Back from a components maker that sells drives and small axes to builders of labelling, dosing and pick-and-place machines. They want to add a small AC servo motor with built-in absolute position feedback and no brake: 50 W, on the common 40 mm frame, 30,000 a year on their own lines.

What it must do:
- 0.16 N m steady at 3000 rpm, 0.48 N m peak, 5000 rpm top speed. It runs from their 220 V class three-phase drive, which gives 2 A for short peaks.
- Rotor inertia about 0.05 kg cm², within a fifth, because the drive's tuning tables assume it.
- Shaft angle known at power-up without homing, 20 bits a turn, over a 5 V supply and an RS-485 pair.
- Shaft loads of 85 N radial at the middle of the shaft end, with 40 N pushed in towards the motor.

What it must fit:
- A metal machine plate with a 30 H7 hole and four M4 cap screws on a 46 mm circle, driven from the motor's side.
- Pulleys and couplings with an 8 mm bore and a 3 mm keyway, on a shaft end 25 mm long.
- Extension leads that take a 4-way latching plug (4.2 mm pitch) for power and earth, and a 9-way one (4.14 mm) for feedback.
- A body 40 mm square, at most 95 mm behind the mounting face and 65 mm high over the cable entries.
- At most 450 g without its leads, since many ride on moving arms.

Surroundings: washed-down machines, so IP65, in air up to 40 °C. The shaft's sealing point wears, and fitters must be able to renew it without taking the rotor out.

The maker has presses, lathes, mills, grinders, coil winding, moulding and electronics assembly. Outside suppliers do castings, forgings, extrusions, powder metal, rubber, gears, springs, plating and paint.

# The design

**What the drive and the shaft ask for**

0.16 N m at 3000 rpm (314 rad/s) is 50 W. Peak torque within 2 A needs at least 0.24 N m/A. I aim for 0.30, so the motor draws about 0.54 A steady and 1.6 A at peak. I allow 1.77 A at peak, since the iron may begin to saturate. At 5000 rpm that constant gives 0.30 / √3 × 524 = 91 V between lines, well inside a 220 V drive.

**A 40 mm square with screw heads in its corners**

The M4 heads sit in the corners of the square, so housing, rear shield and cover are all recessed there. The recess is a 3.75 mm arc concentric with the screw, which leaves 0.25 mm round a 7 mm head. It also leaves only 1.2 mm of wall over the 36 mm stator bore.

That wall decides the housing. Die-cast with 1° of draft over 43.5 mm, it would lose up to 0.76 mm. A 6063 extrusion needs no draft, so I saw it, bore both ends in one clamping and anodise it. The flange and rear shield are short and full of detail, so they are A380 die castings, turned where they locate.

Four M2.5 × 50 screws run through the lobes beside the recesses. Their 2.9 mm holes leave about 0.9 mm of metal on each side. An M3 in a 3.4 mm hole would leave about 0.6 mm.

**Twelve teeth, wound one at a time**

The slot opening at the bore is 0.9 mm. In a one-piece ring, a winding needle would have to work through that gap. I split the stator into twelve teeth, wind each in the open, close them into a ring by tongue and groove, and weld the outer seams.

Each tooth has 36 stamped sheets of 0.5 mm M400-50A, which leave the die bonded. Moulded PPS caps and folded film liners keep the wire off the iron. With 0.95 T in the gap a pole carries about 73 µWb. With 104 turns a tooth, four teeth in series, a winding factor of 0.933 and five pole pairs, the constant is 1.5 × 5 × √2 × 104 × 4 × 0.933 × 73 µWb = 0.30 N m/A.

The price is thin wire. 0.2 mm copper carries 0.54 / 0.0314 = 17 A/mm², and 12.3 ohms a phase make 3 × 0.54² × 12.3 = 10.8 W cold. Epoxy potting therefore carries the coils' heat to the housing. The housing is heated to 150 °C and shrunk on with 0.06 mm of interference. About 0.02 mm is left when it runs 90 K above the room, before the tolerances of bore and stator, which have still to be set.

**A rotor heavier than its magnets**

Ten magnets on a sintered core, wrapped in glass tape, run with 0.4 mm of air. With the shaft they give about 0.023 kg cm², less than half of what is asked.

Even for the least the brief allows, 0.040 kg cm², a longer magnet stack would need about 15 mm more. After taking back the 6 mm free behind the winding, the motor would be about 91 mm long, with magnets, iron and copper for torque that nobody asks for. A steel collar behind the magnets adds 0.020 instead, and a brass ring in front adds 0.006. They also serve as the two balancing planes. Both are 21 mm across, because the collar must pass through the 21.6 mm bore when the finished rotor goes in.

The core is pressed on with 0.010 to 0.025 mm of interference. At its loosest it holds over 10 N m by estimate, so it needs no key.

**Bearings, and a ring that does three jobs**

The bearing centres are 44.7 mm apart and the radial load acts 21.3 mm ahead of the front one. That puts 85 × 66 / 44.7 = 126 N on the front bearing and 41 N on the rear. The shaft's worst section is the 7.6 mm grinding relief at the rear edge of the front bearing's seat: 1.72 N m / 43 mm³ = 40 MPa. A notch factor of 3 makes it 120 MPa, about half of what C45 bears in rotating bending.

A separate front ring centres the motor in the machine, holds the lip seal and clamps the front bearing. Three M2.5 screws hold it, on a 24 mm circle. A 22 mm bearing would cut into their threads, whose inner edge lies 10.75 mm from the axis, so the front bearing is a 698, 19 mm across. It is the fixed one. The rear 696 slides, pushed forward by a wave washer with 35 N/mm × 0.5 mm = 18 N.

The output end is ground to 8 h6. Its 3 × 3 key sees 120 N at peak torque, about 7 MPa on its side.

**Twenty bits behind the rear bearing**

A magnet on the shaft end would be shorter, but it gives one period a turn, and all 20 bits would have to come from interpolation. A 22 mm glass disc with 256 lines needs only 12 bits within each line. Interpolator chips for such discs give 13, and tracks of 255 and 240 lines make the angle absolute.

The disc's hub stops on a shaft shoulder, which sets a 0.6 mm gap to the mask without adjustment. Tolerances take 0.2, bearing play under thrust 0.1 and a cold start 0.03, leaving 0.27 mm. A centring error of 0.003 mm at the 9 mm track is 1.1 arc minutes. The disc is therefore centred by camera on the turning shaft, and a run against a master encoder stores what error is left.

**Two leads, water and earth**

Power enters a die-cast box on top through an M12 gland. The three phases end in a keyed plug that reaches the winding board through a slot in the housing, so no loose wire lies near the rotor. Earth goes to a tag on a bare land. The box stands on two more lands, so it is earthed too. Through oxide and paint, the flange and rear shield would have no sure earth, and a winding fault could make them live. The housing's ends must therefore be skimmed bare after anodising, on a mandrel in its bores, and the shield painted before it is turned; the model doesn't show this yet. The flange has no coating.

The feedback lead leaves upward through an M10 gland in the moulded encoder cover. Inside is a service loop, so the cover comes off with the lead still plugged in.

O-rings seal the front ring, its screws, the flange, the shield and the cover. A flat gasket lies under the box. The body screws run outside the seals.

**Built from the front, opened from either end**

The welded stator drops into the hot housing and is potted. Core, ring, collar and magnets go onto the shaft, which is balanced and takes its rear bearing. Flange and front bearing are pressed on, the shim and circlip fitted and the front ring screwed down. The rotor then enters from the front. The earth tag, phase plug and box follow, then the shield, the carrier, the hub and disc, the board and the cover.

To renew the seal, a fitter pulls the key, undoes three screws and draws the front ring off. The new seal can sit 2 mm further forward, clear of the old one's track on the shaft. The rotor stays in, but the wave washer can push it forward by about 0.4 mm until the ring is back, so the shaft must not be turned meanwhile.

**Check against the brief**

- Steady 0.16 N m, 50 W: to be tested. 0.54 A gives the torque, but the winding temperature on a metal plate in 40 °C air decides.
- Peak 0.48 N m: to be tested for saturation. It takes 1.6 A by calculation, with 1.77 A allowed, of the drive's 2 A.
- 5000 rpm: met, 91 V between lines, or about 107 V with the hot winding's resistance, of 220 V.
- Inertia: met, 0.050 kg cm², within 0.040 to 0.060.
- 20 bits, absolute: the disc allows it with a 13-bit interpolator, which is still to be chosen. Resolution and accuracy are to be tested.
- 5 V and RS-485: the lead and connectors carry both. The board's chips are still to be chosen, so this is to be tested.
- Shaft loads: met for strength, by the shaft's sum above and since the front bearing bears about 900 N at rest. Bearing life is to be tested.
- Plate, shaft end and plugs: met. The pilot is held to 29.979–29.994 mm, inside h7; the rest has the brief's sizes.
- Size: met for the body, 40 mm square, 82 mm long of 95, 58.3 mm high of 65. Missed at the leads: the feedback lead's drawn bend is tighter than its own thickness, and at four diameters it stands about 79 mm high. The power lead has only 17 mm to turn before the plate. Both glands must face sideways.
- Mass: met, 400 g of the 450 g allowed.
- IP65: missed at the plugs on the ends of its leads, to be tested for the motor. The plugs aren't sealed and need a dry place. One carries the motor's supply, so both joints must have an IP65 box round them before release for washed-down machines. Its size, its place on the machine, and entries that let the plugs through and seal on the motor's and the extension leads have still to be worked out. The model doesn't have this box.
- Seal renewed with the rotor in place: met.
- 30,000 a year on their own lines: not shown. That is 360,000 wound teeth, and the machine hours must be worked out.

These weak spots stay open:
- The current density is high and there is no temperature sensor, so the rating depends on the metal plate and on the drive's thermal model. If the winding passes class F's 155 °C, it needs thicker wire on a longer stack.
- The lobes are thin at the body screws, so their drilling must be proved on real extrusions.
- The encoder gap has 0.27 mm in hand, so a hard knock on the shaft is its main danger. The buyer must say what knocks to expect.

Nor do I accept one more untested: the bare joints of the flange and rear shield with the housing lie outside the seals, and they carry the earth. Before release their earth path and their corrosion under washing must be tested.

design.py (build123d, millimetres) builds the pieces and their assembly, and ends with product, the parts list, where each made piece names the folder of its shop programs. Its other words: bodies: what moves as one, the first standing still; joins: how the copies of a body hold; joints: a tree, each at 0 in the pose drawn; cables: drawn only; order: each copy with the way it comes from, and how far; show: about six seconds of the product at work; stands: false if it is held, hung or bolted down; mounted: what a wall, door or bench holds; in_place: wound, tied or threaded where it sits; carries: the load of its use; yearly: how many are made in a year; spec: the ratings, loads, sizes and flows of such a product; drives: what moves each axis; tools: tool points with their payload; tolerances: datums, sizes and fits that matter, by piece. Part 1 of 2:

FILE: design.py
"""AC servo motor, 40 mm flange, 50 W, 220 V, with a 20-bit absolute encoder and flying leads.

Round pieces are built along z, which points to the rear; their +x is the motor's top.
A station (..._AT, ..._END) is a distance rearward from the mounting face.
"""
import math

from build123d import *


# Frame
SQUARE = 40
AXIS_H = SQUARE / 2  # the shaft's height above the floor
LENGTH = 82
RECESS = 7.5  # corner recesses: room for the heads of M4 mounting screws
RECESS_R = 3.75
LOBE_R = 1
LOBE_CIRCLE = 20.35  # radius of the screws in the lobes beside the recesses
BODY_SCREW_ANGLES = (60, 150, 210, 300)
COVER_SCREW_ANGLES = (30, 120, 240, 330)
LEAD_IN = 0.4
EDGE = 0.3
SPIGOT_PLAY = 0.04
STOCK = 0.5  # on machined faces of the castings
DRAFT = 1
CORE_DRAFT = 2
PLASTIC_DRAFT = 0.5
CORD = 1  # O-rings
GROOVE_W = 1.5
GROOVE_DEPTH = 0.75
COVER_CORD = 1.5  # thicker in the cover's moulded bore: squeezed 27 %, and 0.1 at the worst of the tolerances
COVER_GROOVE = (2, 1.1)  # wide, deep
M2 = (2, 0.4)  # diameter, pitch
M2_5 = (2.5, 0.45)
M2_CLEAR = 2.2
M2_5_CLEAR = 2.9

# Flange: the common face of 40 mm servo motors, pilot 30 h7, four M4 screws on a 46 circle
FLANGE_T = 5.5
FLANGE_R = 3.5
MOUNT_CIRCLE = 46
MOUNT_HOLE = 4.5
PILOT_D = 30
PILOT_H = 3
FRONT_BEARING_AT = 5.8
RING_GAP = 0.15  # the front ring stays off the floor of its recess, so its screws clamp the bearing's outer ring
RING_SEAT = FRONT_BEARING_AT + RING_GAP
RING_SEAT_D = PILOT_D + 0.01
RING_SEAT_BAND = (-0.008, 0.008)  # inside H7: it centres the pilot on the bearing
FRONT_BORE = 35
FRONT_GROOVE_AT = 8
POCKET_ANGLES = (0, 30, 90, 120, 150, 210, 240, 270, 330)  # cored out between the screws
POCKET_CIRCLE = 13.1
POCKET_D = 4.6
POCKET_DEPTH = 5.2
BODY_TAP = (4.2, 4.85)  # blind holes for the body and ring screws: tapped, drilled
RING_TAP = (5.8, 6.45)

# Front ring and front bearing
RING_PLAY = 0.01
PILOT_BAND = (-0.011, 0.004)  # inside h7, also with the seal pressed in and the screws tight
RING_BORE = 18
RING_LIP_D = 15.6
RING_GROOVE_AT = 2.4
RING_SCREW_CIRCLE = 12
RING_SCREW_ANGLES = (60, 180, 300)
RING_SCREW_L = 14
RING_SCREW_HEAD = 5
RING_SCREW_HOLE = 2.7
RING_SINK = 5.2
RING_SCREW_SEAL = (4.8, 0.65)  # pocket for an O-ring round each screw: across, deep
SEAL_AT = 1
SEAL_W = 4
SEAL_PRESS = 0.1
FRONT_BEARING = (8, 19, 6, 11.5)  # 698: bore, outside, width, inner ring
FRONT_SEAT_D = FRONT_BEARING[1] + 0.01  # H6
BEARING_END = FRONT_BEARING_AT + FRONT_BEARING[2]
BEARING_SHOULDER = 1.4  # in the flange, behind the outer ring
HUB_END = BEARING_END + BEARING_SHOULDER
BALLS = 7
CLIP_T = 0.8  # DIN 471 8 x 0.8
CLIP_GROOVE = (7.6, 0.9)
SHIM = (11, 8.1, 0.5)  # outside, bore, thickness: chosen in steps of 0.02 to hold the circlip against its groove's front wall
CLIP_AT = FRONT_BEARING_AT - SHIM[2] - CLIP_T

# Housing
HOUSING_END = 49
HOUSING_L = HOUSING_END - FLANGE_T
STATOR_BORE = 36
WIRE_SLOT = (8.8, 2.6, 0.8)  # for the phase plug: across, along, corner radius
EARTH_AT = 40.5
EARTH_SIDE = 7
EARTH_LAND = (6.6, 6.6, 2.6)  # bare lands under the earth tag and under the box's feet: across, along, corner radius
EARTH_LAND_OFF = 0.7  # toward the tag's tail
FOOT_LAND = (4.8, 9.4, 1.6)
FOOT_LAND_SIDE = 7.3
LAND_DEPTH = 0.1
EARTH_SCREW_L = 4
LOCK_WASHER = (5.1, 2.6, 0.6)  # DIN 127 B, drawn pressed flat
PLAIN_WASHER = (5, 2.7, 0.5)  # ISO 7092; both washers come captive on the earth screw
TAG_T = 0.5
DIMPLE = (5, 2.2, 0.4)  # in the left side: long, high, deep
DIMPLE_AT = 44.5
DIMPLE_UP = 0.7
DIMPLE_R = 0.8

# Stator: twelve wound teeth
TEETH = 12
TOOTH_ANGLE = 360 / TEETH
STACK_AT = 18
SHEET_T = 0.5
SHEETS = 36
STACK_L = SHEETS * SHEET_T
STACK_END = STACK_AT + STACK_L
STATOR_SHRINK = 0.06  # the housing goes on at 150 C; 90 K over the room it still grips by 0.02 and holds 15 N m
STATOR_D = STATOR_BORE + STATOR_SHRINK
GAP_D = 21.6
TOOTH_W = 2.9
SHOE_W = 4.7
SHOE_BACK = 11.6  # the winding window, along the tooth from the axis
YOKE_FACE = 15.4
TONGUE_CIRCLE = 17
TONGUE_R = 0.4
SHEET_R = 0.25
PEGS = [(16.55, y) for y in (-1.1, 1.1)]
PEG_HOLE = 1
PEG = (0.95, 1.5)
LINER_T = 0.13
LINER_R = 0.15
LINER_OVER = 1.4  # beyond the stack: with its thickness, 1.5 of creepage from wire to iron
LINER_PLAY = 0.02
LINER_FLAPS = (2.6, 3.1)  # folded over the coil from the shoe and from the yoke; they overlap by 1.9
CAP_H = 3.5
CAP_INNER = 10.9
CAP_OUTER = 17.4
CAP_WIDTHS = (5.2, 6.8)  # inner and outer flange; the outer is gated at one end, where a vestige of 0.5 clears the next tooth as it slides in
CAP_REST = 2.4  # width of the outer flange's middle, on which the board lies
SADDLE_H = 1.5
SADDLE_R = 0.3
PIN = (0.6, 3.8)  # terminal pins: across, long
PIN_PRESS = 0.05
PIN_FLOOR = 0.8  # plastic between a pin and the iron
PIN_STEP = 2.5  # the wire is wrapped round the pin between this step and the board
PIN_CIRCLE = 16.45
PIN_ANGLE = TOOTH_ANGLE / 4
WIRE_D = 0.2
COIL_HEAD = 1.8
WINDING_BOARD = (35.2, 22.4, 0.8)  # outside, bore, thickness
WINDING_BOARD_AT = STACK_END + CAP_H
WINDING_BOARD_END = WINDING_BOARD_AT + WINDING_BOARD[2]
PIN_HOLE = 0.9
PHASE_SOCKET = (4.2, 9.8, 3)  # on the board's back, inside the pins; its mouth faces the housing's slot
PHASE_SOCKET_OUT = 13.4
PHASE_PITCH = 3
PHASE_WAYS = {"W": -1, "U": 0, "V": 1}
PHASE_PLUG = (10, 8, 2)
PHASE_PLUG_IN = 3.2  # in its socket
PHASE_PLUG_OUT = PHASE_SOCKET_OUT + PHASE_SOCKET[0] / 2 - PHASE_PLUG_IN + PHASE_PLUG[0] / 2
PHASE_PLUG_UP = 1.6  # its middle above the board
PHASE_KEY = (1, 0.3)  # a groove along the plug: wide, deep
WIRE_SLOT_AT = WINDING_BOARD_END + PHASE_PLUG_UP
POTTING_AT = 13.6
POTTING_END = 43.8

# Rotor: ten poles
POLES = 10
CORE_FLATS = 16.6
CORE_R = 0.5
CORE_BORE = 10
MAGNET_D = 20.4
MAGNET_W = 5
WRAP_T = 0.2
COLLAR_D = 21  # passes through the stator
COLLAR_L = 14
COLLAR_BORE = 8
COLLAR_NOSE = (14, 0.6)  # keeps the steel off the magnets' ends
BALANCE_L = 4
CORE_PRESS = 0.025  # H6/r5, at its tightest: the core carries the torque, and the brass ring still grips when hot
COLLAR_PRESS = 0.021  # H6/p5, at its tightest
PRESS_SEAT_BAND = (-0.006, 0)  # ground
PRESS_BORE_BAND = (0, 0.009)  # reamed
BEARING_PRESS = 0.006  # k5
BEARING_SEAT_BAND = (-0.005, 0)  # ground

# Shaft: end 8 h6 x 25 with a DIN 6885 key 3 x 3
SHAFT_D = 8
SHAFT_OUT = 25
SHAFT_UNDER = 0.005
SHAFT_BAND = (-0.004, SHAFT_UNDER)  # h6
SHOULDER_D = 11
RELIEF = (0.7, 0.2)  # wide, deep
KEY_W = 3
KEY_L = 16
KEYWAY_W = KEY_W - 0.02  # P9: the key is pressed in, and pulled to change the seal
KEYWAY_DEPTH = 1.8
REAR_BEARING = (6, 15, 5, 8.9)  # 696
REAR_SEAT_D = REAR_BEARING[1] + 0.015  # G6: the outer ring slides under its wave washer
REAR_BEARING_AT = 51
NECK_D = 5.8  # the rear bearing slides over it
NECK_AT = 57
STUB_D = 4
STUB_PLAY = 0.01
STUB_AT = 63.5  # the encoder's hub stops on this shoulder
SHAFT_END = 70.5
FLAT = (3.5, 0.4)  # for the hub's set screw: long, deep
CENTRE_D = 2

# Rear shield
SHIELD_END = 62
SHIELD_L = SHIELD_END - HOUSING_END
SPIGOT_L = 4  # all but the outside
COVER_SPIGOT_L = 4.5
SPIGOT_LAND = 0.7  # from a spigot's root to its groove
SHIELD_ROOM_D = 30.4
SHIELD_HUB_D = 20
SHIELD_HUB_AT = 50.6
WAVE_H = 0.9
WAVE_T = 0.15
WAVE_TURNS = 2
WEB_AT = REAR_BEARING_AT + REAR_BEARING[2] + WAVE_H
WEB_END = 59.5
WEB_HOLE = 7
COVER_BORE = 35
COVER_PLAY = 0.25
ENCODER_ROOM_D = 29.6
BOSS_D = 5
CAST_R = 0.8
BODY_SCREW_AT = 52
BODY_SCREW_L = 50
BODY_NOTCH_R = 2.5
M2_THREAD = 4.6  # depths of the blind M2 holes
M2_DRILLED = 5.4

# Encoder
CARRIER_AT = 65.4
CARRIER_D = 32
CARRIER_PLAY = 0.05
CARRIER_GATE_FACE = CARRIER_D / 2 - 0.7  # a flat on the rim keeps the gate's vestige, 0.5 at most, off the shield's register
CARRIER_T = 1.4
CARRIER_HOLE = 11
CARRIER_POST_D = 4.1
CARRIER_PEG = (1.9, 1.5)  # clocks the carrier in the shield: across, long
CARRIER_PEG_HOLE = (2, 2)
CARRIER_PEG_ANGLE = 240
DOWEL = (1.5, 1.4)  # two on the carrier locate the board: across, long
DOWEL_HOLE = 1.55
DOWEL_POST_D = 2.4
DOWEL_ANGLES = (30, 210)
ENCODER_SCREW_CIRCLE = 13.8
ENCODER_SCREW_ANGLES = (60, 180, 300)
ENCODER_SCREW_L = 12
TRACK_R = 9
OPTICS_ANGLE = 120
LAMP_D = 4.7
LAMP_SEAT_D = 4.85
LAMP_H = 4
LAMP_TUBE = (6.6, 3.4)
LAMP_LEG_D = 0.45
LAMP_LEG_PITCH = 2.54
LAMP_LEG_OUT = 13
LAMP_LEG_HOLE = 0.8
LEG_SLOT = (4.2, 1.2)
HUB_AT = STUB_AT
HUB_D = 10
HUB_FLANGE = (13, 0.8)
SET_SCREW_AT = 67.9
SET_SCREW_L = 3
DISC = (22, 7, 1)  # outside, bore, thickness
DISC_AT = 70
DISC_PLAY = 0.2  # room to centre its tracks on the turning shaft
OPTICAL_GAP = 0.6  # the parts' tolerances take 0.2 of it, the front bearing's play under thrust 0.1, a cold start 0.03
MASK = (3.6, 3.6, 0.25)
SENSOR = (5.2, 5.2, 0.75)
MASK_AT = DISC_AT + DISC[2] + OPTICAL_GAP
ENCODER_BOARD_AT = MASK_AT + MASK[2] + SENSOR[2]
ENCODER_BOARD = (32.6, 1)
SOCKET = (4.3, 7, 2.9)  # JST SH, 5 ways, side entry; its mouth faces the axis
SOCKET_OUT = 11.5
SOCKET_PITCH = 1
SOCKET_WAYS = (2, 1, 0, -1, -2)  # pins 1 to 5: 5 V, ground, data +, data -, shield
LEAD_PLUG = (5, 5.8, 1.9)
LEAD_PLUG_OUT = SOCKET_OUT - SOCKET[0] / 2 + 0.5

# Encoder cover
COVER_L = LENGTH - SHIELD_END
COVER_WALL = 2
COVER_NOTCH = (2.3, 2.4)  # radius, depth
COVER_SCREW_L = 20
LOBE_CORE_D = 2.6  # hollows the four lobes that take no screw
TURRET_AT = 74
TURRET_D = 15
TURRET_BLEND = 0.6
TURRET_TOP = 30  # from the axis
TURRET_THREAD = 11.6  # all the turret has room for: ten turns bear a hundred times the pull of the lead

# Terminal box
BOX_W = 23
BOX_FRONT = 22.5
BOX_END = 45
BOX_H = 18.3
BOX_R = 1.2
BOX_TOP_R = 0.6
BOX_PAD = (20.4, 0.5)  # the gland's seat: wide, proud
BOX_PAD_R = 0.4
BOX_WALL = 1.7
BOX_FRONT_WALL = 4.5
BOX_ROOM_R = 1.6
BOX_ROOM_DRAFT = 2.5
BOX_SCREW_AT = 34
BOX_SCREW_SIDE = 8.7
BOX_SCREW_L = 18
BOX_SEAT_H = 14.5
BOX_STOCK = 0.3  # on the feet and the screws' seats, which are milled bare
SEALING_WASHER = (5, 2.6, 0.5)  # outside, bore, thickness
BOX_NOTCH_R = 2.6
BOX_COLUMN_R = 3.8
BOX_FOOT_R = 3.6
GASKET_BULGE = 0.2  # room between gasket and feet
GASKET_T = 1.5
GASKET_GAP = 1.15  # set by the milled feet: squeezed 23 %, and 0.15 at the worst of the tolerances
GLAND_H = 9.5

# Glands: thread, pitch, thread length, across flats, hexagon, collar, collar length, mouth, cable
POWER_GLAND = (12, 1.5, 5, 15, 2.5, 14, 3, 8.4, 7)
SIGNAL_GLAND = (10, 1, 10, 13, 3, 12.4, 2.5, 6.4, 5.3)
POWER_CABLE_D = POWER_GLAND[-1]
SIGNAL_CABLE_D = SIGNAL_GLAND[-1]
PHASE_WIRE_D = 1.1
SIGNAL_WIRE_D = 0.7

# Plugs: Molex Mini-Fit Jr. 4 ways and TE Mini-Universal MATE-N-LOK 9 ways
TOWER_W = 3.5
TOWER_KEY = 0.9
TOWER_ROUND = 1.6
LATCH_W = 3.2
POWER_PITCH = 4.2
POWER_PLUG = ((9.6, 9, 15.5), (10.8, 15.5, 19.5))  # body and collar: width, from, to
POWER_PLUG_PLACE = (31.4, -43.6, POWER_PLUG[1][0] / 2)
SIGNAL_PITCH = 4.14
SIGNAL_PLUG = ((13, 8.5, 18), (14.8, 18, 28))
SIGNAL_PLUG_PLACE = (-31.1, -10.6, SIGNAL_PLUG[1][0] / 2)
SIGNAL_WAYS = ((-1, 1), (0, 1), (-1, 0), (0, 0), (1, -1))  # 5 V, ground, data +, data -, shield
CAVITY_D = 2.6
CONTACT = (4, 12)  # set back, length
SLEEVE_L = 12
SLEEVE_T = 0.5

UP = (Align.CENTER, Align.CENTER, Align.MIN)
DOWN = (Align.CENTER, Align.CENTER, Align.MAX)


def polar(radius, angle, z=0):
    return (radius * math.cos(math.radians(angle)), radius * math.sin(math.radians(angle)), z)


def slope(angle):
    return math.tan(math.radians(angle))


def half_section(points):
    """The half section (radius, z) of a round piece."""
    with BuildSketch(Plane.XZ) as section:
        Polygon(*points, align=None)
    return section.sketch


def seal_groove(d, z, width=GROOVE_W, depth=GROOVE_DEPTH):
    """Section of an O-ring groove in a spigot of diameter d, from z rearward."""
    return half_section([(d / 2 - depth, z), (d / 2 + 1, z), (d / 2 + 1, z + width), (d / 2 - depth, z + width)])


def tapped_hole(thread, tapped, drilled, point=118):
    """A blind tapped hole from z = 0 down."""
    d, pitch = thread
    core = (d - pitch) / 2
    with BuildPart() as hole:
        revolve(half_section([(0, 0), (d / 2, 0), (d / 2, -tapped), (core, -tapped), (core, -drilled), (0, -drilled - core * slope(90 - point / 2))]), Axis.Z)
    return hole.part


def core_pin(d, length):
    """A blind cored hole with a rounded floor on z = 0; d is its mouth."""
    with BuildPart() as pin:
        Cone(d / 2 - length * slope(2 * CORE_DRAFT), d / 2, length, align=UP)
        fillet(pin.edges().sort_by(Axis.Z)[0], CAST_R)
    return pin.part


def frame_outline():
    """The square with recessed corners that housing, rear shield and cover share."""
    with BuildSketch() as outline:
        Rectangle(SQUARE, SQUARE)
        with GridLocations(SQUARE, SQUARE, 2, 2):
            RectangleRounded(2 * RECESS, 2 * RECESS, RECESS_R, mode=Mode.SUBTRACT)
        fillet([v for v in outline.vertices() if max(abs(v.X), abs(v.Y)) > SQUARE / 2 - 0.01], LOBE_R)
    return outline.sketch


def head_notches(angles, radius):
    """Corner notches in the lobes, for the heads of the screws at these angles."""
    size = 4 * radius
    with BuildSketch() as notches:
        for x, y, _ in (polar(LOBE_CIRCLE, a) for a in angles):
            with Locations((x + math.copysign(size / 2 - radius, x), y + math.copysign(size / 2 - radius, y))):
                RectangleRounded(size, size, radius)
    return notches.sketch


# ---------------------------------------------------------------- frame


def flange_casting():
    rear, hub_end, floor, lean = FLANGE_T + STOCK, HUB_END + STOCK, RING_SEAT - STOCK, slope(CORE_DRAFT)
    hub, recess, bore, lip, shoulder = FRONT_BORE / 2 + STOCK, PILOT_D / 2 - STOCK, FRONT_BEARING[1] / 2 - STOCK, RING_LIP_D / 2 - STOCK, BEARING_END - STOCK
    with BuildPart() as casting:
        with BuildSketch(Plane.XY.offset(-STOCK)):
            RectangleRounded(SQUARE, SQUARE, FLANGE_R)
        extrude(amount=rear + STOCK, taper=DRAFT)
        with Locations((0, 0, rear)):
            Cone(hub + (hub_end - rear) * lean, hub, hub_end - rear, align=UP)
        fillet([e for e in casting.edges().filter_by(GeomType.CIRCLE).filter_by_position(Axis.Z, rear, rear) if e.radius > hub], CAST_R)
        with BuildSketch(Plane.XZ) as core:
            Polygon((0, -STOCK), (recess, -STOCK), (recess - RING_SEAT * lean, floor), (bore, floor), (bore - (shoulder - floor) * lean, shoulder), (lip, shoulder),
                    (lip - (hub_end - shoulder) * lean, hub_end), (0, hub_end), align=None)
            fillet([core.vertices().filter_by_position(Axis.Y, z - 0.01, z + 0.01).sort_by(Axis.X)[-1] for z in (floor, shoulder)], CAST_R)
        revolve(axis=Axis.Z, mode=Mode.SUBTRACT)
        with Locations(*[polar(POCKET_CIRCLE, a, HUB_END - POCKET_DEPTH) for a in POCKET_ANGLES]):
            add(core_pin(POCKET_D, POCKET_DEPTH + STOCK), mode=Mode.SUBTRACT)
    return casting.part


FLANGE_FRONT = [(RING_SEAT_D / 2 + EDGE, 0), (RING_SEAT_D / 2, EDGE), (RING_SEAT_D / 2, RING_SEAT), (FRONT_SEAT_D / 2 + EDGE, RING_SEAT), (FRONT_SEAT_D / 2, RING_SEAT + EDGE),
                (FRONT_SEAT_D / 2, BEARING_END), (RING_LIP_D / 2, BEARING_END), (RING_LIP_D / 2, HUB_END)]
FLANGE_REAR = [((FRONT_BORE - SPIGOT_PLAY) / 2 - LEAD_IN, HUB_END), ((FRONT_BORE - SPIGOT_PLAY) / 2, HUB_END - LEAD_IN), ((FRONT_BORE - SPIGOT_PLAY) / 2, FLANGE_T)]


def make_flange():
    with BuildPart() as flange:
        add(flange_casting())
        revolve(half_section([(SQUARE, 0), *FLANGE_FRONT, *FLANGE_REAR, (SQUARE, FLANGE_T)]), Axis.Z, mode=Mode.INTERSECT)
        revolve(seal_groove(FRONT_BORE, FRONT_GROOVE_AT), Axis.Z, mode=Mode.SUBTRACT)
        with PolarLocations(MOUNT_CIRCLE / 2, 4, 45):
            Cylinder(MOUNT_HOLE / 2, FLANGE_T, align=UP, mode=Mode.SUBTRACT)
        with Locations(*[Location(polar(RING_SCREW_CIRCLE, a, RING_SEAT), (180, 0, 0)) for a in RING_SCREW_ANGLES]):
            add(tapped_hole(M2_5, *RING_TAP, 180), mode=Mode.SUBTRACT)
        with Locations(*[polar(LOBE_CIRCLE, a, FLANGE_T) for a in BODY_SCREW_ANGLES]):
            add(tapped_hole(M2_5, *BODY_TAP, 180), mode=Mode.SUBTRACT)
    return flange.part


RING_L = PILOT_H + FRONT_BEARING_AT
RING_OUTSIDE = [((PILOT_D - RING_PLAY) / 2 - EDGE, 0), ((PILOT_D - RING_PLAY) / 2, EDGE), ((PILOT_D - RING_PLAY) / 2, RING_L - LEAD_IN), ((PILOT_D - RING_PLAY) / 2 - LEAD_IN, RING_L)]
RING_INSIDE = [(RING_BORE / 2 + 0.2, 0), (RING_BORE / 2, 0.5), (RING_BORE / 2, PILOT_H + SEAL_AT + SEAL_W), (RING_LIP_D / 2, PILOT_H + SEAL_AT + SEAL_W), (RING_LIP_D / 2, RING_L)]


def make_front_ring():
    """The machine's pilot; it holds the lip seal and clamps the front bearing against the flange's shoulder."""
    with BuildPart() as ring:
        revolve(half_section(RING_OUTSIDE + RING_INSIDE[::-1]), Axis.Z)
        revolve(seal_groove(PILOT_D, PILOT_H + RING_GROOVE_AT), Axis.Z, mode=Mode.SUBTRACT)
        with Locations(*[Location(polar(RING_SCREW_CIRCLE, a), (180, 0, 0)) for a in RING_SCREW_ANGLES]):
            CounterSinkHole(RING_SCREW_HOLE / 2, RING_SINK / 2, RING_L, 90)
        with Locations(*[polar(RING_SCREW_CIRCLE, a, RING_L) for a in RING_SCREW_ANGLES]):
            Cylinder(RING_SCREW_SEAL[0] / 2, RING_SCREW_SEAL[1], align=DOWN, mode=Mode.SUBTRACT)
    return ring.part


HOUSING_INSIDE = [(FRONT_BORE / 2 + LEAD_IN, 0), (FRONT_BORE / 2, 2 * LEAD_IN), (FRONT_BORE / 2, STACK_AT - FLANGE_T), (STATOR_BORE / 2, STACK_AT - FLANGE_T),
                  (STATOR_BORE / 2, HOUSING_L - 2 * LEAD_IN), (STATOR_BORE / 2 + LEAD_IN, HOUSING_L)]
HOUSING_TAPS = [(-BOX_SCREW_SIDE, BOX_SCREW_AT), (BOX_SCREW_SIDE, BOX_SCREW_AT), (EARTH_SIDE, EARTH_AT)]  # in its top: side, station
HOUSING_LANDS = [((-FOOT_LAND_SIDE, BOX_SCREW_AT), FOOT_LAND), ((FOOT_LAND_SIDE, BOX_SCREW_AT), FOOT_LAND), ((EARTH_SIDE - EARTH_LAND_OFF, EARTH_AT - EARTH_LAND_OFF), EARTH_LAND)]


def make_housing():
    top = Plane((SQUARE / 2, 0, -FLANGE_T), x_dir=(0, 1, 0), z_dir=(1, 0, 0))
    left = Plane((DIMPLE_UP, -SQUARE / 2, DIMPLE_AT - FLANGE_T), x_dir=(0, 0, 1), z_dir=(0, -1, 0))
    with BuildPart() as housing:
        extrude(frame_outline(), amount=HOUSING_L)
        revolve(half_section([(0, 0), *HOUSING_INSIDE, (0, HOUSING_L)]), Axis.Z, mode=Mode.SUBTRACT)
        with Locations(*[polar(LOBE_CIRCLE, a) for a in BODY_SCREW_ANGLES]):
            Cylinder(M2_5_CLEAR / 2, HOUSING_L, align=UP, mode=Mode.SUBTRACT)
        with BuildSketch(top):
            with Locations((0, WIRE_SLOT_AT)):
                RectangleRounded(*WIRE_SLOT)
            with Locations(*HOUSING_TAPS):
                Circle(M2_5[0] / 2)
        extrude(amount=-RECESS, mode=Mode.SUBTRACT)
        with BuildSketch(top):  # bare lands, which earth the tag and the box
            for spot, size in HOUSING_LANDS:
                with Locations(spot):
                    RectangleRounded(*size)
        extrude(amount=-LAND_DEPTH, mode=Mode.SUBTRACT)
        with BuildSketch(left):
            RectangleRounded(DIMPLE[0], DIMPLE[1], DIMPLE_R)
        extrude(amount=-DIMPLE[2], mode=Mode.SUBTRACT)
    return housing.part


def shield_casting():
    front, rear, body = -SPIGOT_L - STOCK, SHIELD_L + COVER_SPIGOT_L + STOCK, SHIELD_L + STOCK
    hub_face, web, web_end = (s - HOUSING_END for s in (SHIELD_HUB_AT, WEB_AT, WEB_END))
    lean, seat = slope(CORE_DRAFT), REAR_BEARING[1] / 2 - STOCK
    with BuildPart() as casting:
        with BuildSketch(Plane.XY.offset(-STOCK)):
            add(frame_outline())
        extrude(amount=body + STOCK, taper=DRAFT)
        with Locations((0, 0, front)):
            Cone(STATOR_BORE / 2 + STOCK, STATOR_BORE / 2 + STOCK + SPIGOT_L * lean, SPIGOT_L, align=UP)
        with Locations((0, 0, body)):
            Cone(COVER_BORE / 2 + STOCK, COVER_BORE / 2 + STOCK - COVER_SPIGOT_L * lean, COVER_SPIGOT_L, align=UP)
        with BuildSketch(Plane.XY.offset(BODY_SCREW_AT - HOUSING_END)):
            add(head_notches(BODY_SCREW_ANGLES, BODY_NOTCH_R - 0.1))
        extrude(amount=rear, taper=-DRAFT, mode=Mode.SUBTRACT)
        with BuildSketch(Plane.XZ) as room:  # round the bearing hub
            Polygon((0, front), (SHIELD_ROOM_D / 2, front), (SHIELD_ROOM_D / 2 - (web - front) * lean, web), (SHIELD_HUB_D / 2 + (web - hub_face) * lean, web),
                    (SHIELD_HUB_D / 2, hub_face), (seat, hub_face), (seat - (web - hub_face) * lean, web - STOCK), (0, web - STOCK), align=None)
            fillet([v for v in room.vertices() if v.X > 1 and v.Y > web - STOCK - 0.01], CAST_R)
        revolve(axis=Axis.Z, mode=Mode.SUBTRACT)
        with BuildSketch(Plane.XY.offset(rear)) as pocket:  # the encoder's room, with bosses for three screws and a peg
            Circle(ENCODER_ROOM_D / 2)
            with Locations(*[polar(ENCODER_SCREW_CIRCLE, a) for a in (*ENCODER_SCREW_ANGLES, CARRIER_PEG_ANGLE)]):
                Circle(BOSS_D / 2, mode=Mode.SUBTRACT)
            fillet([v for v in pocket.vertices() if v.X < ENCODER_ROOM_D / 2 - 0.01 and abs(math.hypot(v.X, v.Y) - ENCODER_ROOM_D / 2) < 0.01], CAST_R + 0.4)
        extrude(amount=web_end - rear, taper=CORE_DRAFT, mode=Mode.SUBTRACT)
        fillet(casting.edges().filter_by_position(Axis.Z, web_end - 0.01, web_end + 0.01), CAST_R)
    return casting.part


SHIELD_FRONT = [((STATOR_BORE - SPIGOT_PLAY) / 2 - LEAD_IN, -SPIGOT_L), ((STATOR_BORE - SPIGOT_PLAY) / 2, LEAD_IN - SPIGOT_L), ((STATOR_BORE - SPIGOT_PLAY) / 2, 0)]
COVER_SPIGOT_END = SHIELD_L + COVER_SPIGOT_L
SHIELD_REAR = [((COVER_BORE - COVER_PLAY) / 2 - LEAD_IN, COVER_SPIGOT_END), ((COVER_BORE - COVER_PLAY) / 2, COVER_SPIGOT_END - LEAD_IN), ((COVER_BORE - COVER_PLAY) / 2, SHIELD_L)]
SHIELD_SEAT = [(REAR_SEAT_D / 2 + LEAD_IN, SHIELD_HUB_AT - HOUSING_END), (REAR_SEAT_D / 2, SHIELD_HUB_AT - HOUSING_END + LEAD_IN), (REAR_SEAT_D / 2, WEB_AT - HOUSING_END),
               (WEB_HOLE / 2, WEB_AT - HOUSING_END)]
SHIELD_REGISTER = [(CARRIER_D / 2 + EDGE, COVER_SPIGOT_END), (CARRIER_D / 2, COVER_SPIGOT_END - EDGE), (CARRIER_D / 2, CARRIER_AT - HOUSING_END), (WEB_HOLE / 2, CARRIER_AT - HOUSING_END)]


def make_rear_shield():
    with BuildPart() as shield:
        add(shield_casting())
        revolve(half_section([(SHIELD_SEAT[0][0], -SPIGOT_L), *SHIELD_FRONT, (SQUARE, 0), (SQUARE, SHIELD_L), *SHIELD_REAR[::-1], *SHIELD_REGISTER, *SHIELD_SEAT[::-1]]),
                Axis.Z, mode=Mode.INTERSECT)
        revolve(seal_groove(STATOR_BORE, -SPIGOT_LAND - GROOVE_W), Axis.Z, mode=Mode.SUBTRACT)
        revolve(seal_groove(COVER_BORE, SHIELD_L + SPIGOT_LAND, *COVER_GROOVE), Axis.Z, mode=Mode.SUBTRACT)
        with Locations(*[polar(LOBE_CIRCLE, a) for a in BODY_SCREW_ANGLES]):
            Cylinder(M2_5_CLEAR / 2, SHIELD_L, align=UP, mode=Mode.SUBTRACT)
        with Locations(*[polar(LOBE_CIRCLE, a, SHIELD_L) for a in COVER_SCREW_ANGLES], *[polar(ENCODER_SCREW_CIRCLE, a, CARRIER_AT - HOUSING_END) for a in ENCODER_SCREW_ANGLES]):
            add(tapped_hole(M2, M2_THREAD, M2_DRILLED), mode=Mode.SUBTRACT)
        with Locations(polar(ENCODER_SCREW_CIRCLE, CARRIER_PEG_ANGLE, CARRIER_AT - HOUSING_END)):
            Cylinder(CARRIER_PEG_HOLE[0] / 2, CARRIER_PEG_HOLE[1], align=DOWN, mode=Mode.SUBTRACT)
    return shield.part


TURRET = Plane((TURRET_TOP, 0, TURRET_AT - SHIELD_END), x_dir=(0, 1, 0), z_dir=(1, 0, 0))
TURRET_DEPTH = TURRET_TOP - COVER_BORE / 2 + 1.5  # from its top, through the wall


def turret_blend():
    """The cove round the turret's foot; z = 0 is the turret's top."""
    root = SQUARE / 2 - TURRET_TOP - COVER_L * slope(PLASTIC_DRAFT)
    wall, rim = TURRET_D / 2, TURRET_D / 2 - root * slope(DRAFT) + TURRET_BLEND
    with BuildPart() as blend:
        with BuildSketch(Plane.XZ):
            Polygon((0, root - 0.5), (rim, root - 0.5), (rim, root), (wall, root + 2 * TURRET_BLEND), (0, root + 2 * TURRET_BLEND), align=None)
            with Locations((rim + 0.1, root + TURRET_BLEND + 0.1)):
                Circle(TURRET_BLEND + 0.1, mode=Mode.SUBTRACT)
        revolve(axis=Axis.Z)
    return blend.part


def cover_moulding():
    seat, inside = COVER_L - COVER_NOTCH[1], COVER_L - COVER_WALL
    foot = TURRET_TOP - SQUARE / 2 + 1
    with BuildPart() as cover:
        extrude(frame_outline(), amount=COVER_L, taper=PLASTIC_DRAFT)
        with Locations(TURRET):
            Cone(TURRET_D / 2 + foot * slope(DRAFT), TURRET_D / 2, foot, align=DOWN)
            add(turret_blend())
        split(bisect_by=Plane.XY.offset(COVER_L), keep=Keep.BOTTOM)
        with BuildSketch(Plane.XZ) as room:
            Polygon((0, 0), (COVER_BORE / 2 + LEAD_IN, 0), (COVER_BORE / 2, LEAD_IN), (COVER_BORE / 2 - inside * slope(PLASTIC_DRAFT), inside), (0, inside), align=None)
            fillet([v for v in room.vertices() if v.X > 1 and v.Y > inside - 0.01], COVER_WALL / 2)
        revolve(axis=Axis.Z, mode=Mode.SUBTRACT)
        with BuildSketch(Plane.XY.offset(seat)):
            add(head_notches(COVER_SCREW_ANGLES, COVER_NOTCH[0]))
        extrude(amount=COVER_NOTCH[1], taper=-DRAFT, mode=Mode.SUBTRACT)
        with Locations(*[polar(LOBE_CIRCLE, a) for a in COVER_SCREW_ANGLES]):
            Cone(M2_CLEAR / 2 + seat * slope(PLASTIC_DRAFT), M2_CLEAR / 2, seat, align=UP, mode=Mode.SUBTRACT)
        with Locations(*[polar(LOBE_CIRCLE, a) for a in BODY_SCREW_ANGLES]):
            Cone(LOBE_CORE_D / 2, LOBE_CORE_D / 2 - inside * slope(PLASTIC_DRAFT), inside, align=UP, mode=Mode.SUBTRACT)
        core = (SIGNAL_GLAND[0] - SIGNAL_GLAND[1]) / 2 - 0.1
        with Locations(TURRET):
            Cone(core - TURRET_DEPTH * slope(PLASTIC_DRAFT), core, TURRET_DEPTH, align=DOWN, mode=Mode.SUBTRACT)
    return cover.part


def make_encoder_cover():
    with BuildPart() as cover:
        add(cover_moulding())
        with Locations(TURRET):
            add(tapped_hole(SIGNAL_GLAND[:2], TURRET_THREAD, TURRET_DEPTH), mode=Mode.SUBTRACT)
    return cover.part


# ---------------------------------------------------------------- terminal box: z up from the housing's top, y rearward from its screws

BOX_FACE = Plane((0, BOX_FRONT - BOX_SCREW_AT, GLAND_H), x_dir=(1, 0, 0), z_dir=(0, -1, 0))


def box_outline():
    with BuildSketch() as outline:
        with Locations((0, (BOX_FRONT + BOX_PAD[1] + BOX_END) / 2 - BOX_SCREW_AT)):
            RectangleRounded(BOX_W, BOX_END - BOX_FRONT - BOX_PAD[1], BOX_R)
    return outline.sketch


def box_inside():
    front, rear = BOX_FRONT + BOX_FRONT_WALL - BOX_SCREW_AT, BOX_END - BOX_WALL - BOX_SCREW_AT
    with BuildSketch() as inside:
        with Locations((0, (front + rear) / 2)):
            RectangleRounded(BOX_W - 2 * BOX_WALL, rear - front, BOX_ROOM_R)
    return inside.sketch


def box_room():
    with BuildSketch() as room:
        add(box_inside())
        with GridLocations(2 * BOX_SCREW_SIDE, 0, 2, 1):
            Circle(BOX_COLUMN_R, mode=Mode.SUBTRACT)
        fillet([v for v in room.vertices() if 1 < abs(v.Y) < BOX_COLUMN_R], BOX_ROOM_R)
    return room.sketch


def box_core():
    with BuildPart() as core:
        with BuildSketch(Plane.XY.offset(GASKET_GAP)):
            add(box_room())
        extrude(amount=BOX_H - GASKET_GAP - BOX_WALL, taper=BOX_ROOM_DRAFT)
        fillet(core.faces().sort_by(Axis.Z)[-1].edges(), BOX_TOP_R)
    return core.part


def box_notches(radius):
    with BuildSketch() as notches:
        with GridLocations(2 * (BOX_SCREW_SIDE + radius), 0, 2, 1):
            SlotCenterToCenter(2 * radius, 2 * radius)
    return notches.sketch


def box_casting():
    tall = BOX_H - GASKET_GAP
    with BuildPart() as box:
        with BuildSketch(Plane.XY.offset(GASKET_GAP)):
            add(box_outline())
        extrude(amount=tall, taper=DRAFT)
        fillet(box.faces().sort_by(Axis.Z)[-1].edges(), BOX_TOP_R)
        with BuildSketch(BOX_FACE):
            with Locations((0, GASKET_GAP - GLAND_H)):
                Trapezoid(BOX_PAD[0], tall - BOX_TOP_R - 0.1, 90 - DRAFT, align=(Align.CENTER, Align.MIN))
        extrude(amount=-BOX_FRONT_WALL / 2)
        fillet(box.faces().sort_by(Axis.Y)[0].edges().sort_by(Axis.Z)[1:], BOX_PAD_R)
        with BuildSketch(Plane.XY.offset(BOX_SEAT_H + BOX_STOCK)):
            add(box_notches(BOX_NOTCH_R))
        extrude(amount=BOX_H - BOX_SEAT_H, taper=-CORE_DRAFT, mode=Mode.SUBTRACT)
        add(box_core(), mode=Mode.SUBTRACT)
        with BuildSketch(Plane.XY.offset(GASKET_GAP)):  # feet inside the gasket, which limit its squeeze and earth the box
            with GridLocations(2 * BOX_SCREW_SIDE, 0, 2, 1):
                Circle(BOX_FOOT_R)
            Rectangle(BOX_W - 2 * (BOX_WALL + GASKET_BULGE), BOX_W, mode=Mode.INTERSECT)
        extrude(amount=-GASKET_GAP - LAND_DEPTH - BOX_STOCK, taper=2 * CORE_DRAFT)
        core, deep = (POWER_GLAND[0] - POWER_GLAND[1]) / 2 - EDGE, BOX_FRONT_WALL + 1
        with Locations(BOX_FACE):
            Cone(core - deep * slope(2 * CORE_DRAFT), core, deep, align=DOWN, mode=Mode.SUBTRACT)
    return box.part


BOX_SEAT_R = SEALING_WASHER[0] / 2 + 0.05


def make_terminal_box():
    with BuildPart() as box:
        add(box_casting())
        split(bisect_by=Plane.XY.offset(-LAND_DEPTH))
        with BuildSketch(Plane.XY.offset(BOX_SEAT_H)):
            add(box_notches(BOX_SEAT_R))
        extrude(amount=BOX_H - BOX_SEAT_H, mode=Mode.SUBTRACT)
        with GridLocations(2 * BOX_SCREW_SIDE, 0, 2, 1):
            Cylinder(M2_5_CLEAR / 2, 2 * BOX_H, mode=Mode.SUBTRACT)
        with Locations(BOX_FACE):
            Cylinder(POWER_GLAND[0] / 2, BOX_FRONT_WALL + 1, align=DOWN, mode=Mode.SUBTRACT)
    return box.part


def make_box_gasket():
    """Drawn at its free thickness. The box's feet and screws keep it in place."""
    with BuildPart() as gasket:
        with BuildSketch():
            add(box_outline())
            add(box_inside(), mode=Mode.SUBTRACT)
            with GridLocations(2 * BOX_SCREW_SIDE, 0, 2, 1):  # it passes outside the screws
                Circle(M2_5_CLEAR / 2, mode=Mode.SUBTRACT)
        extrude(amount=GASKET_T)
    return gasket.part


# ---------------------------------------------------------------- stator: each tooth lies along +x, about the motor's axis


def make_lamination():
    half = TOOTH_ANGLE / 2
    with BuildPart() as sheet:
        with BuildSketch() as tooth:
            side = [(GAP_D / 2 - 1, SHOE_W / 2), (SHOE_BACK, SHOE_W / 2), (SHOE_BACK, TOOTH_W / 2), (YOKE_FACE, TOOTH_W / 2), (YOKE_FACE, YOKE_FACE * slope(half)),
                    polar(STATOR_D, half)[:2]]
            Polygon(*[(x, -y) for x, y in side], *side[::-1], align=None)
            Circle(STATOR_D / 2, mode=Mode.INTERSECT)
            Circle(GAP_D / 2, mode=Mode.SUBTRACT)
            fillet([v for v in tooth.vertices() if abs(v.Y) > 1], SHEET_R)
            with Locations(polar(TONGUE_CIRCLE, half)):
                Circle(TONGUE_R)
            with Locations(polar(TONGUE_CIRCLE, -half)):
                Circle(TONGUE_R + 0.02, mode=Mode.SUBTRACT)
            with Locations(*PEGS):  # the die's pilots; they take the end cap's pegs
                Circle(PEG_HOLE / 2, mode=Mode.SUBTRACT)
        extrude(amount=SHEET_T)
    return sheet.part


def slot_side(x, inset):
    """The point at x that lies inset short of the slot's middle."""
    return (x, x * slope(TOOTH_ANGLE / 2) - inset / math.cos(math.radians(TOOTH_ANGLE / 2)))


def liner_line():
    """The middle of the liner's section: shoe flap, shoe, tooth, yoke, and the yoke flap, which lies outermost."""
    half = TOOTH_ANGLE / 2
    shoe, yoke, flank = SHOE_BACK + LINER_T / 2, YOKE_FACE - LINER_T / 2, (TOOTH_W + LINER_T) / 2
    under, over = Vector(slot_side(shoe, 2 * LINER_PLAY + 1.5 * LINER_T)), Vector(slot_side(yoke, LINER_PLAY + LINER_T / 2))
    with BuildLine() as line:
        FilletPolyline(under + polar(LINER_FLAPS[0], half), under, (shoe, flank), (yoke, flank), over, over - polar(LINER_FLAPS[1], half), radius=LINER_R + LINER_T / 2)
    return line.wire()


def liner_along(line):
    with BuildPart() as liner:
        with BuildSketch(Plane(line @ 0, x_dir=(0, 0, 1), z_dir=line % 0)):
            Rectangle(STACK_L + 2 * LINER_OVER, LINER_T)
        sweep(path=line)
    return liner.part


def make_slot_liner():
    """It closes round one side of a coil, so that no wire faces the iron or the next coil."""
    return liner_along(liner_line())


PINS = [polar(PIN_CIRCLE, side * PIN_ANGLE) for side in (-1, 1)]


def make_end_cap():
    """One moulding for both ends of a tooth; the rear one is fitted with two pins."""
    with BuildPart() as cap:
        with BuildSketch(Plane.YZ.offset(SHOE_BACK)) as saddle:  # the wire turns over it
            Rectangle(TOOTH_W, SADDLE_H, align=(Align.CENTER, Align.MIN))
            fillet(saddle.vertices().group_by(Axis.Y)[-1], SADDLE_R)
        extrude(amount=YOKE_FACE - SHOE_BACK)
        for inner, outer, height in ((CAP_WIDTHS[0], CAP_WIDTHS[1], PIN_STEP), (CAP_WIDTHS[0], CAP_REST, CAP_H)):
            with BuildSketch():
                with Locations((CAP_INNER, 0)):
                    Rectangle(SHOE_BACK - CAP_INNER, inner, align=(Align.MIN, Align.CENTER))
                with Locations((YOKE_FACE, 0)):
                    Rectangle(CAP_OUTER, outer, align=(Align.MIN, Align.CENTER))
                Circle(CAP_OUTER, mode=Mode.INTERSECT)
            extrude(amount=height)
        with Locations(*PEGS):
            Cylinder(PEG[0] / 2, PEG[1], align=DOWN)
        with Locations(*[(x, y, PIN_FLOOR) for x, y, _ in PINS]):
            Cylinder((PIN[0] - PIN_PRESS) / 2, CAP_H, align=UP, mode=Mode.SUBTRACT)
    return cap.part


def make_terminal_pin():
    with BuildPart() as pin:
        Cylinder(PIN[0] / 2, PIN[1], align=UP)
        chamfer(pin.edges().filter_by(GeomType.CIRCLE), PIN[0] / 3)
    return pin.part


def make_coil():
    """104 turns, laid in layers, with each end wrapped round its pin; drawn as their envelope"""
    inner, outer, window = SHOE_BACK + LINER_T + 0.05, YOKE_FACE - LINER_T - 0.05, STACK_L + 2 * SADDLE_H
    with BuildPart() as coil:
        for x in (inner, outer):
            with BuildSketch(Plane.YZ.offset(x)):
                RectangleRounded(2 * slot_side(x, 2 * (LINER_PLAY + LINER_T))[1], window + 2 * COIL_HEAD, COIL_HEAD)
        loft()
        with BuildSketch(Plane.YZ):
            RectangleRounded(TOOTH_W + 2 * LINER_T, window, LINER_R / 2)
        extrude(amount=YOKE_FACE, mode=Mode.SUBTRACT)
        with Locations(*[(x, y, STACK_L / 2 + PIN_STEP + 2 * WIRE_D) for x, y, _ in PINS]):
            Cylinder(WIRE_D / 2, PIN_CIRCLE - outer + 1, rotation=(0, 90, 0), align=DOWN)
            Cylinder(PIN[0] / 2 + WIRE_D, 3 * WIRE_D)
            Cylinder(PIN[0] / 2, 3 * WIRE_D, mode=Mode.SUBTRACT)
    return coil.part


def tooth_angle(k):
    """The first two teeth lie either side of the top."""
    return (k - 0.5) * TOOTH_ANGLE


def make_winding_board():
    with BuildPart() as board:
        with BuildSketch():
            Circle(WINDING_BOARD[0] / 2)
            Circle(WINDING_BOARD[1] / 2, mode=Mode.SUBTRACT)
            with PolarLocations(PIN_CIRCLE, 2 * TEETH, PIN_ANGLE):
                Circle(PIN_HOLE / 2, mode=Mode.SUBTRACT)
        extrude(amount=WINDING_BOARD[2])
    return board.part


def phase_plug_section():
    """Across the plug, whose groove lets it in one way round only."""
    with BuildSketch() as section:
        RectangleRounded(*PHASE_PLUG[1:], 0.4)
        with Locations((PHASE_PITCH / 2, PHASE_PLUG[2] / 2)):
            Rectangle(*PHASE_KEY, align=(Align.CENTER, Align.MAX), mode=Mode.SUBTRACT)
    return section.sketch


def make_phase_socket():
    """Its contacts and its friction lock are left undrawn"""
    with BuildPart() as socket:
        Box(*PHASE_SOCKET, align=UP)
        with BuildSketch(Plane.YZ.offset(PHASE_SOCKET[0] / 2)):
            with Locations((0, PHASE_PLUG_UP)):
                add(phase_plug_section())
        extrude(amount=-PHASE_PLUG_IN, mode=Mode.SUBTRACT)
    return socket.part


def make_phase_plug():
    """It stands out of the housing's slot, so no core touches an edge or enters the motor."""
    with BuildPart() as plug:
        with BuildSketch(Plane.YZ):
            add(phase_plug_section())
        extrude(amount=PHASE_PLUG[0] / 2, both=True)
        chamfer(plug.edges().group_by(Axis.X)[0], 0.2)
        with BuildSketch(Plane.YZ):
            with GridLocations(PHASE_PITCH, 0, len(PHASE_WAYS), 1):
                Circle(PHASE_WIRE_D / 2)
        extrude(amount=PHASE_PLUG[0], mode=Mode.SUBTRACT)
    return plug.part


def make_front_potting():
    """The resin also fills the slots and the room between the coil heads; it is drawn only beyond the caps"""
    return tube(FRONT_BORE, 2 * CAP_INNER, STACK_AT - CAP_H - POTTING_AT)


def make_rear_potting():
    """It buries pins, board and socket. A mandrel keeps the rotor's way free, and a dummy plug the socket's mouth; drawn only round and beyond the caps"""
    with BuildPart() as resin:
        add(tube(STATOR_BORE, 2 * CAP_INNER, POTTING_END - STACK_END))
        Cylinder(CAP_OUTER, CAP_H, align=UP, mode=Mode.SUBTRACT)
        with Locations((0, 0, CAP_H)):
            add(tube(*WINDING_BOARD), mode=Mode.SUBTRACT)
        with Locations((0, 0, PIN_FLOOR)):
            with PolarLocations(PIN_CIRCLE, 2 * TEETH, PIN_ANGLE):
                Cylinder(PIN[0] / 2, PIN[1], align=UP, mode=Mode.SUBTRACT)
        with Locations((PHASE_SOCKET_OUT, 0, WINDING_BOARD_END - STACK_END)):
            Box(*PHASE_SOCKET, align=UP, mode=Mode.SUBTRACT)
        with Locations((PHASE_PLUG_OUT + PHASE_PLUG_IN / 2, 0, WIRE_SLOT_AT - STACK_END)):
            Box(*[size + 0.1 for size in PHASE_PLUG], mode=Mode.SUBTRACT)
    return resin.part


# ---------------------------------------------------------------- rotor

BALANCE_AT = STACK_AT - BALANCE_L
SHAFT_STEPS = [  # diameter, from station, to station
    (SHAFT_D - SHAFT_UNDER, -SHAFT_OUT, CLIP_AT),
    (FRONT_BEARING[0] + BEARING_PRESS, CLIP_AT, BEARING_END),
    (SHOULDER_D, BEARING_END, BALANCE_AT),
    (CORE_BORE + CORE_PRESS, BALANCE_AT, STACK_END - LEAD_IN),
    (COLLAR_BORE + COLLAR_PRESS, STACK_END - LEAD_IN, REAR_BEARING_AT),
    (REAR_BEARING[0] + BEARING_PRESS, REAR_BEARING_AT, NECK_AT),
    (STUB_D - STUB_PLAY, STUB_AT, SHAFT_END),
]
SHAFT_GROOVES = [  # diameter, from station, width: the end of the output seat, the circlip, and the wheel's relief at each shoulder
    (SHAFT_D - 2 * RELIEF[1], -PILOT_H - RELIEF[0], RELIEF[0]),
    (CLIP_GROOVE[0], CLIP_AT, CLIP_GROOVE[1]),
    (FRONT_BEARING[0] - 2 * RELIEF[1], BEARING_END - RELIEF[0], RELIEF[0]),
    *[(round(d) - 2 * RELIEF[1], start, RELIEF[0]) for d, start, _ in SHAFT_STEPS[3:]],
]

def make_shaft():
    with BuildPart() as shaft:
        for d, start, end in SHAFT_STEPS:
            with Locations((0, 0, start)):
                Cylinder(d / 2, end - start, align=UP)
        with Locations((0, 0, NECK_AT)):
            Cylinder(NECK_D / 2, STUB_AT - NECK_AT, align=UP)
            Cone(SHAFT_STEPS[5][0] / 2, NECK_D / 2, EDGE, align=UP)
        rims = shaft.edges().filter_by(GeomType.CIRCLE)
        leads = [(SHAFT_STEPS[0][0], -SHAFT_OUT), *[(d, end) for d, _, end in SHAFT_STEPS[3:] if end != NECK_AT]]
        chamfer([e for e in rims if any(abs(e.radius - d / 2) + abs(e.arc_center.Z - z) < 0.001 for d, z in leads)], EDGE)
        for d, start, width in SHAFT_GROOVES:
            revolve(half_section([(d / 2, start), (SHOULDER_D, start), (SHOULDER_D, start + width), (d / 2, start + width)]), Axis.Z, mode=Mode.SUBTRACT)
        with BuildSketch(Plane((SHAFT_D / 2 - KEYWAY_DEPTH, 0, -SHAFT_OUT), x_dir=(0, 0, 1), z_dir=(1, 0, 0))):
            SlotOverall(2 * KEY_L, KEYWAY_W)
        extrude(amount=KEY_W, mode=Mode.SUBTRACT)
        with Locations((STUB_D / 2 - FLAT[1], 0, SET_SCREW_AT)):
            Box(STUB_D, STUB_D, FLAT[0], align=(Align.MIN, Align.CENTER, Align.CENTER), mode=Mode.SUBTRACT)
        with Locations((0, 0, SHAFT_END)):  # centre hole
            Cone(0, CENTRE_D / 2, CENTRE_D / 2 / slope(30), align=DOWN, mode=Mode.SUBTRACT)
    return shaft.part


def make_key():
    """DIN 6885 form AB: flush with the shaft's end, round behind."""
    with BuildPart() as key:
        with BuildSketch(Plane((0, 0, 0), x_dir=(0, 0, 1), z_dir=(1, 0, 0))):
            SlotOverall(2 * KEY_L, KEY_W)
        extrude(amount=KEY_W)
        split(bisect_by=Plane.XY, keep=Keep.TOP)
    return key.part


def bush_bore(d, length):
    """Section of a bore with a lead-in at each end."""
    return [(d / 2 + EDGE, 0), (d / 2, EDGE), (d / 2, length - EDGE), (d / 2 + EDGE, length)]


def core_outline():
    with BuildSketch() as outline:
        RegularPolygon(CORE_FLATS / 2, POLES, major_radius=False, rotation=180 / POLES)
        fillet(outline.vertices(), CORE_R)
    return outline.sketch


def make_rotor_core():
    with BuildPart() as core:
        extrude(core_outline(), amount=STACK_L)
        revolve(half_section([(0, 0), *bush_bore(CORE_BORE, STACK_L), (0, STACK_L)]), Axis.Z, mode=Mode.SUBTRACT)
    return core.part


def make_magnet():
    with BuildPart() as magnet:
        with BuildSketch():
            with Locations((CORE_FLATS / 2, 0)):
                Rectangle(MAGNET_D, MAGNET_W, align=(Align.MIN, Align.CENTER))
            Circle(MAGNET_D / 2, mode=Mode.INTERSECT)
        extrude(amount=STACK_L)
    return magnet.part


def tube(outside, bore, length):
    with BuildPart() as piece:
        Cylinder(outside / 2, length, align=UP)
        Cylinder(bore / 2, length, align=UP, mode=Mode.SUBTRACT)
    return piece.part


def make_magnet_wrap():
    return tube(MAGNET_D + 2 * WRAP_T, MAGNET_D, STACK_L)


BALANCE_OUTSIDE = [(COLLAR_D / 2 - EDGE, 0), (COLLAR_D / 2, EDGE), (COLLAR_D / 2, BALANCE_L - EDGE), (COLLAR_D / 2 - EDGE, BALANCE_L)]
COLLAR_OUTSIDE = [(COLLAR_NOSE[0] / 2, 0), (COLLAR_NOSE[0] / 2, COLLAR_NOSE[1]), (COLLAR_D / 2 - EDGE, COLLAR_NOSE[1]), (COLLAR_D / 2, COLLAR_NOSE[1] + EDGE),
                  (COLLAR_D / 2, COLLAR_L - LEAD_IN), (COLLAR_D / 2 - LEAD_IN, COLLAR_L)]


def make_balancing_ring():
    with BuildPart() as ring:
        revolve(half_section(BALANCE_OUTSIDE + bush_bore(CORE_BORE, BALANCE_L)[::-1]), Axis.Z)
    return ring.part


def make_inertia_collar():
    """Brings the rotor to 0.05 kg cm2, and is its second balancing plane."""
    with BuildPart() as collar:
        revolve(half_section(COLLAR_OUTSIDE + bush_bore(COLLAR_BORE, COLLAR_L)[::-1]), Axis.Z)
    return collar.part


# ---------------------------------------------------------------- encoder

HUB_SEAT = DISC_AT - HUB_AT
HUB_L = HUB_SEAT + DISC[2]
HUB_OUTSIDE = [(HUB_D / 2 - EDGE, 0), (HUB_D / 2, EDGE), (HUB_D / 2, HUB_SEAT - HUB_FLANGE[1]), (HUB_FLANGE[0] / 2, HUB_SEAT - HUB_FLANGE[1]), (HUB_FLANGE[0] / 2, HUB_SEAT),
               ((DISC[1] - DISC_PLAY) / 2, HUB_SEAT), ((DISC[1] - DISC_PLAY) / 2, HUB_L - EDGE), ((DISC[1] - DISC_PLAY) / 2 - EDGE, HUB_L)]


def make_encoder_hub():
    with BuildPart() as hub:
        revolve(half_section(HUB_OUTSIDE + [(STUB_D / 2, HUB_L), (STUB_D / 2, EDGE), (STUB_D / 2 + EDGE, 0)]), Axis.Z)
        with Locations(Plane.YZ.offset(HUB_D / 2).location * Pos(0, SET_SCREW_AT - HUB_AT)):
            Cylinder(M2[0] / 2, HUB_D / 2, align=DOWN, mode=Mode.SUBTRACT)
    return hub.part


DOWELS = [polar(ENCODER_SCREW_CIRCLE, a) for a in DOWEL_ANGLES]


def peg(d, length):
    """A moulded locating pin on z = 0, with a lead-in."""
    with BuildPart() as pin:
        Cylinder(d / 2, length, align=UP)
        chamfer(pin.edges().sort_by(Axis.Z)[-1], EDGE)
    return pin.part


def make_encoder_carrier():
    post_h, lean = ENCODER_BOARD_AT - CARRIER_AT, slope(PLASTIC_DRAFT)
    with BuildPart() as carrier:
        with BuildSketch():
            Circle((CARRIER_D - CARRIER_PLAY) / 2)
            Circle(CARRIER_HOLE / 2, mode=Mode.SUBTRACT)
            with Locations((CARRIER_GATE_FACE, 0)):
                Rectangle(CARRIER_D, CARRIER_D, align=(Align.MIN, Align.CENTER), mode=Mode.SUBTRACT)
            with Locations(polar(LAMP_LEG_OUT, OPTICS_ANGLE)):
                SlotOverall(*LEG_SLOT, rotation=OPTICS_ANGLE + 90, mode=Mode.SUBTRACT)
        extrude(amount=CARRIER_T)
        with Locations(*[polar(ENCODER_SCREW_CIRCLE, a, CARRIER_T) for a in ENCODER_SCREW_ANGLES]):
            Cone(CARRIER_POST_D / 2, CARRIER_POST_D / 2 - (post_h - CARRIER_T) * lean, post_h - CARRIER_T, align=UP)
        with Locations(*[polar(ENCODER_SCREW_CIRCLE, a) for a in ENCODER_SCREW_ANGLES]):
            Cone(M2_CLEAR / 2 + post_h * lean, M2_CLEAR / 2, post_h, align=UP, mode=Mode.SUBTRACT)
        with Locations(*DOWELS):
            Cone(DOWEL_POST_D / 2 + post_h * lean, DOWEL_POST_D / 2, post_h, align=UP)
            with Locations((0, 0, post_h)):
                add(peg(*DOWEL))
        with Locations(Location(polar(ENCODER_SCREW_CIRCLE, CARRIER_PEG_ANGLE), (180, 0, 0))):
            add(peg(*CARRIER_PEG))
        with Locations(polar(TRACK_R, OPTICS_ANGLE)):
            Cone(LAMP_TUBE[0] / 2 + LAMP_TUBE[1] * lean, LAMP_TUBE[0] / 2, LAMP_TUBE[1], align=UP)
            Cone(LAMP_SEAT_D / 2 + LAMP_TUBE[1] * lean, LAMP_SEAT_D / 2, LAMP_TUBE[1], align=UP, mode=Mode.SUBTRACT)
    return carrier.part


LAMP_LEGS = [(Rot(0, 0, OPTICS_ANGLE) * Pos(LAMP_LEG_OUT, side * LAMP_LEG_PITCH / 2)).position for side in (-1, 1)]


def make_encoder_board():
    with BuildPart() as board:
        with BuildSketch():
            Circle(ENCODER_BOARD[0] / 2)
            with Locations(*[polar(ENCODER_SCREW_CIRCLE, a) for a in ENCODER_SCREW_ANGLES]):
                Circle(M2_CLEAR / 2, mode=Mode.SUBTRACT)
            with Locations(*LAMP_LEGS):
                Circle(LAMP_LEG_HOLE / 2, mode=Mode.SUBTRACT)
            with Locations(*DOWELS):
                Circle(DOWEL_HOLE / 2, mode=Mode.SUBTRACT)
        extrude(amount=ENCODER_BOARD[1])
    return board.part


def make_lamp():
    """A TO-18 can with a lens; its legs are bent round the disc's rim to the board."""
    out, top = LAMP_LEG_OUT - TRACK_R, ENCODER_BOARD_AT + ENCODER_BOARD[1] - CARRIER_AT + 0.6
    with BuildPart() as lamp:
        Cylinder(LAMP_D / 2, LAMP_H, align=UP)
        fillet(lamp.edges().sort_by(Axis.Z)[-1], 1.2)
        Cylinder(LAMP_D / 2 + 0.35, 0.4, align=DOWN)
        for y in (-LAMP_LEG_PITCH / 2, LAMP_LEG_PITCH / 2):
            with BuildLine():
                FilletPolyline((0, y, -0.2), (0, y, -2), (out, y, -2), (out, y, top), radius=0.8)
            with BuildSketch(Plane.XY.offset(-0.2)):
                with Locations((0, y)):
                    Circle(LAMP_LEG_D / 2)
            sweep()
    return lamp.part
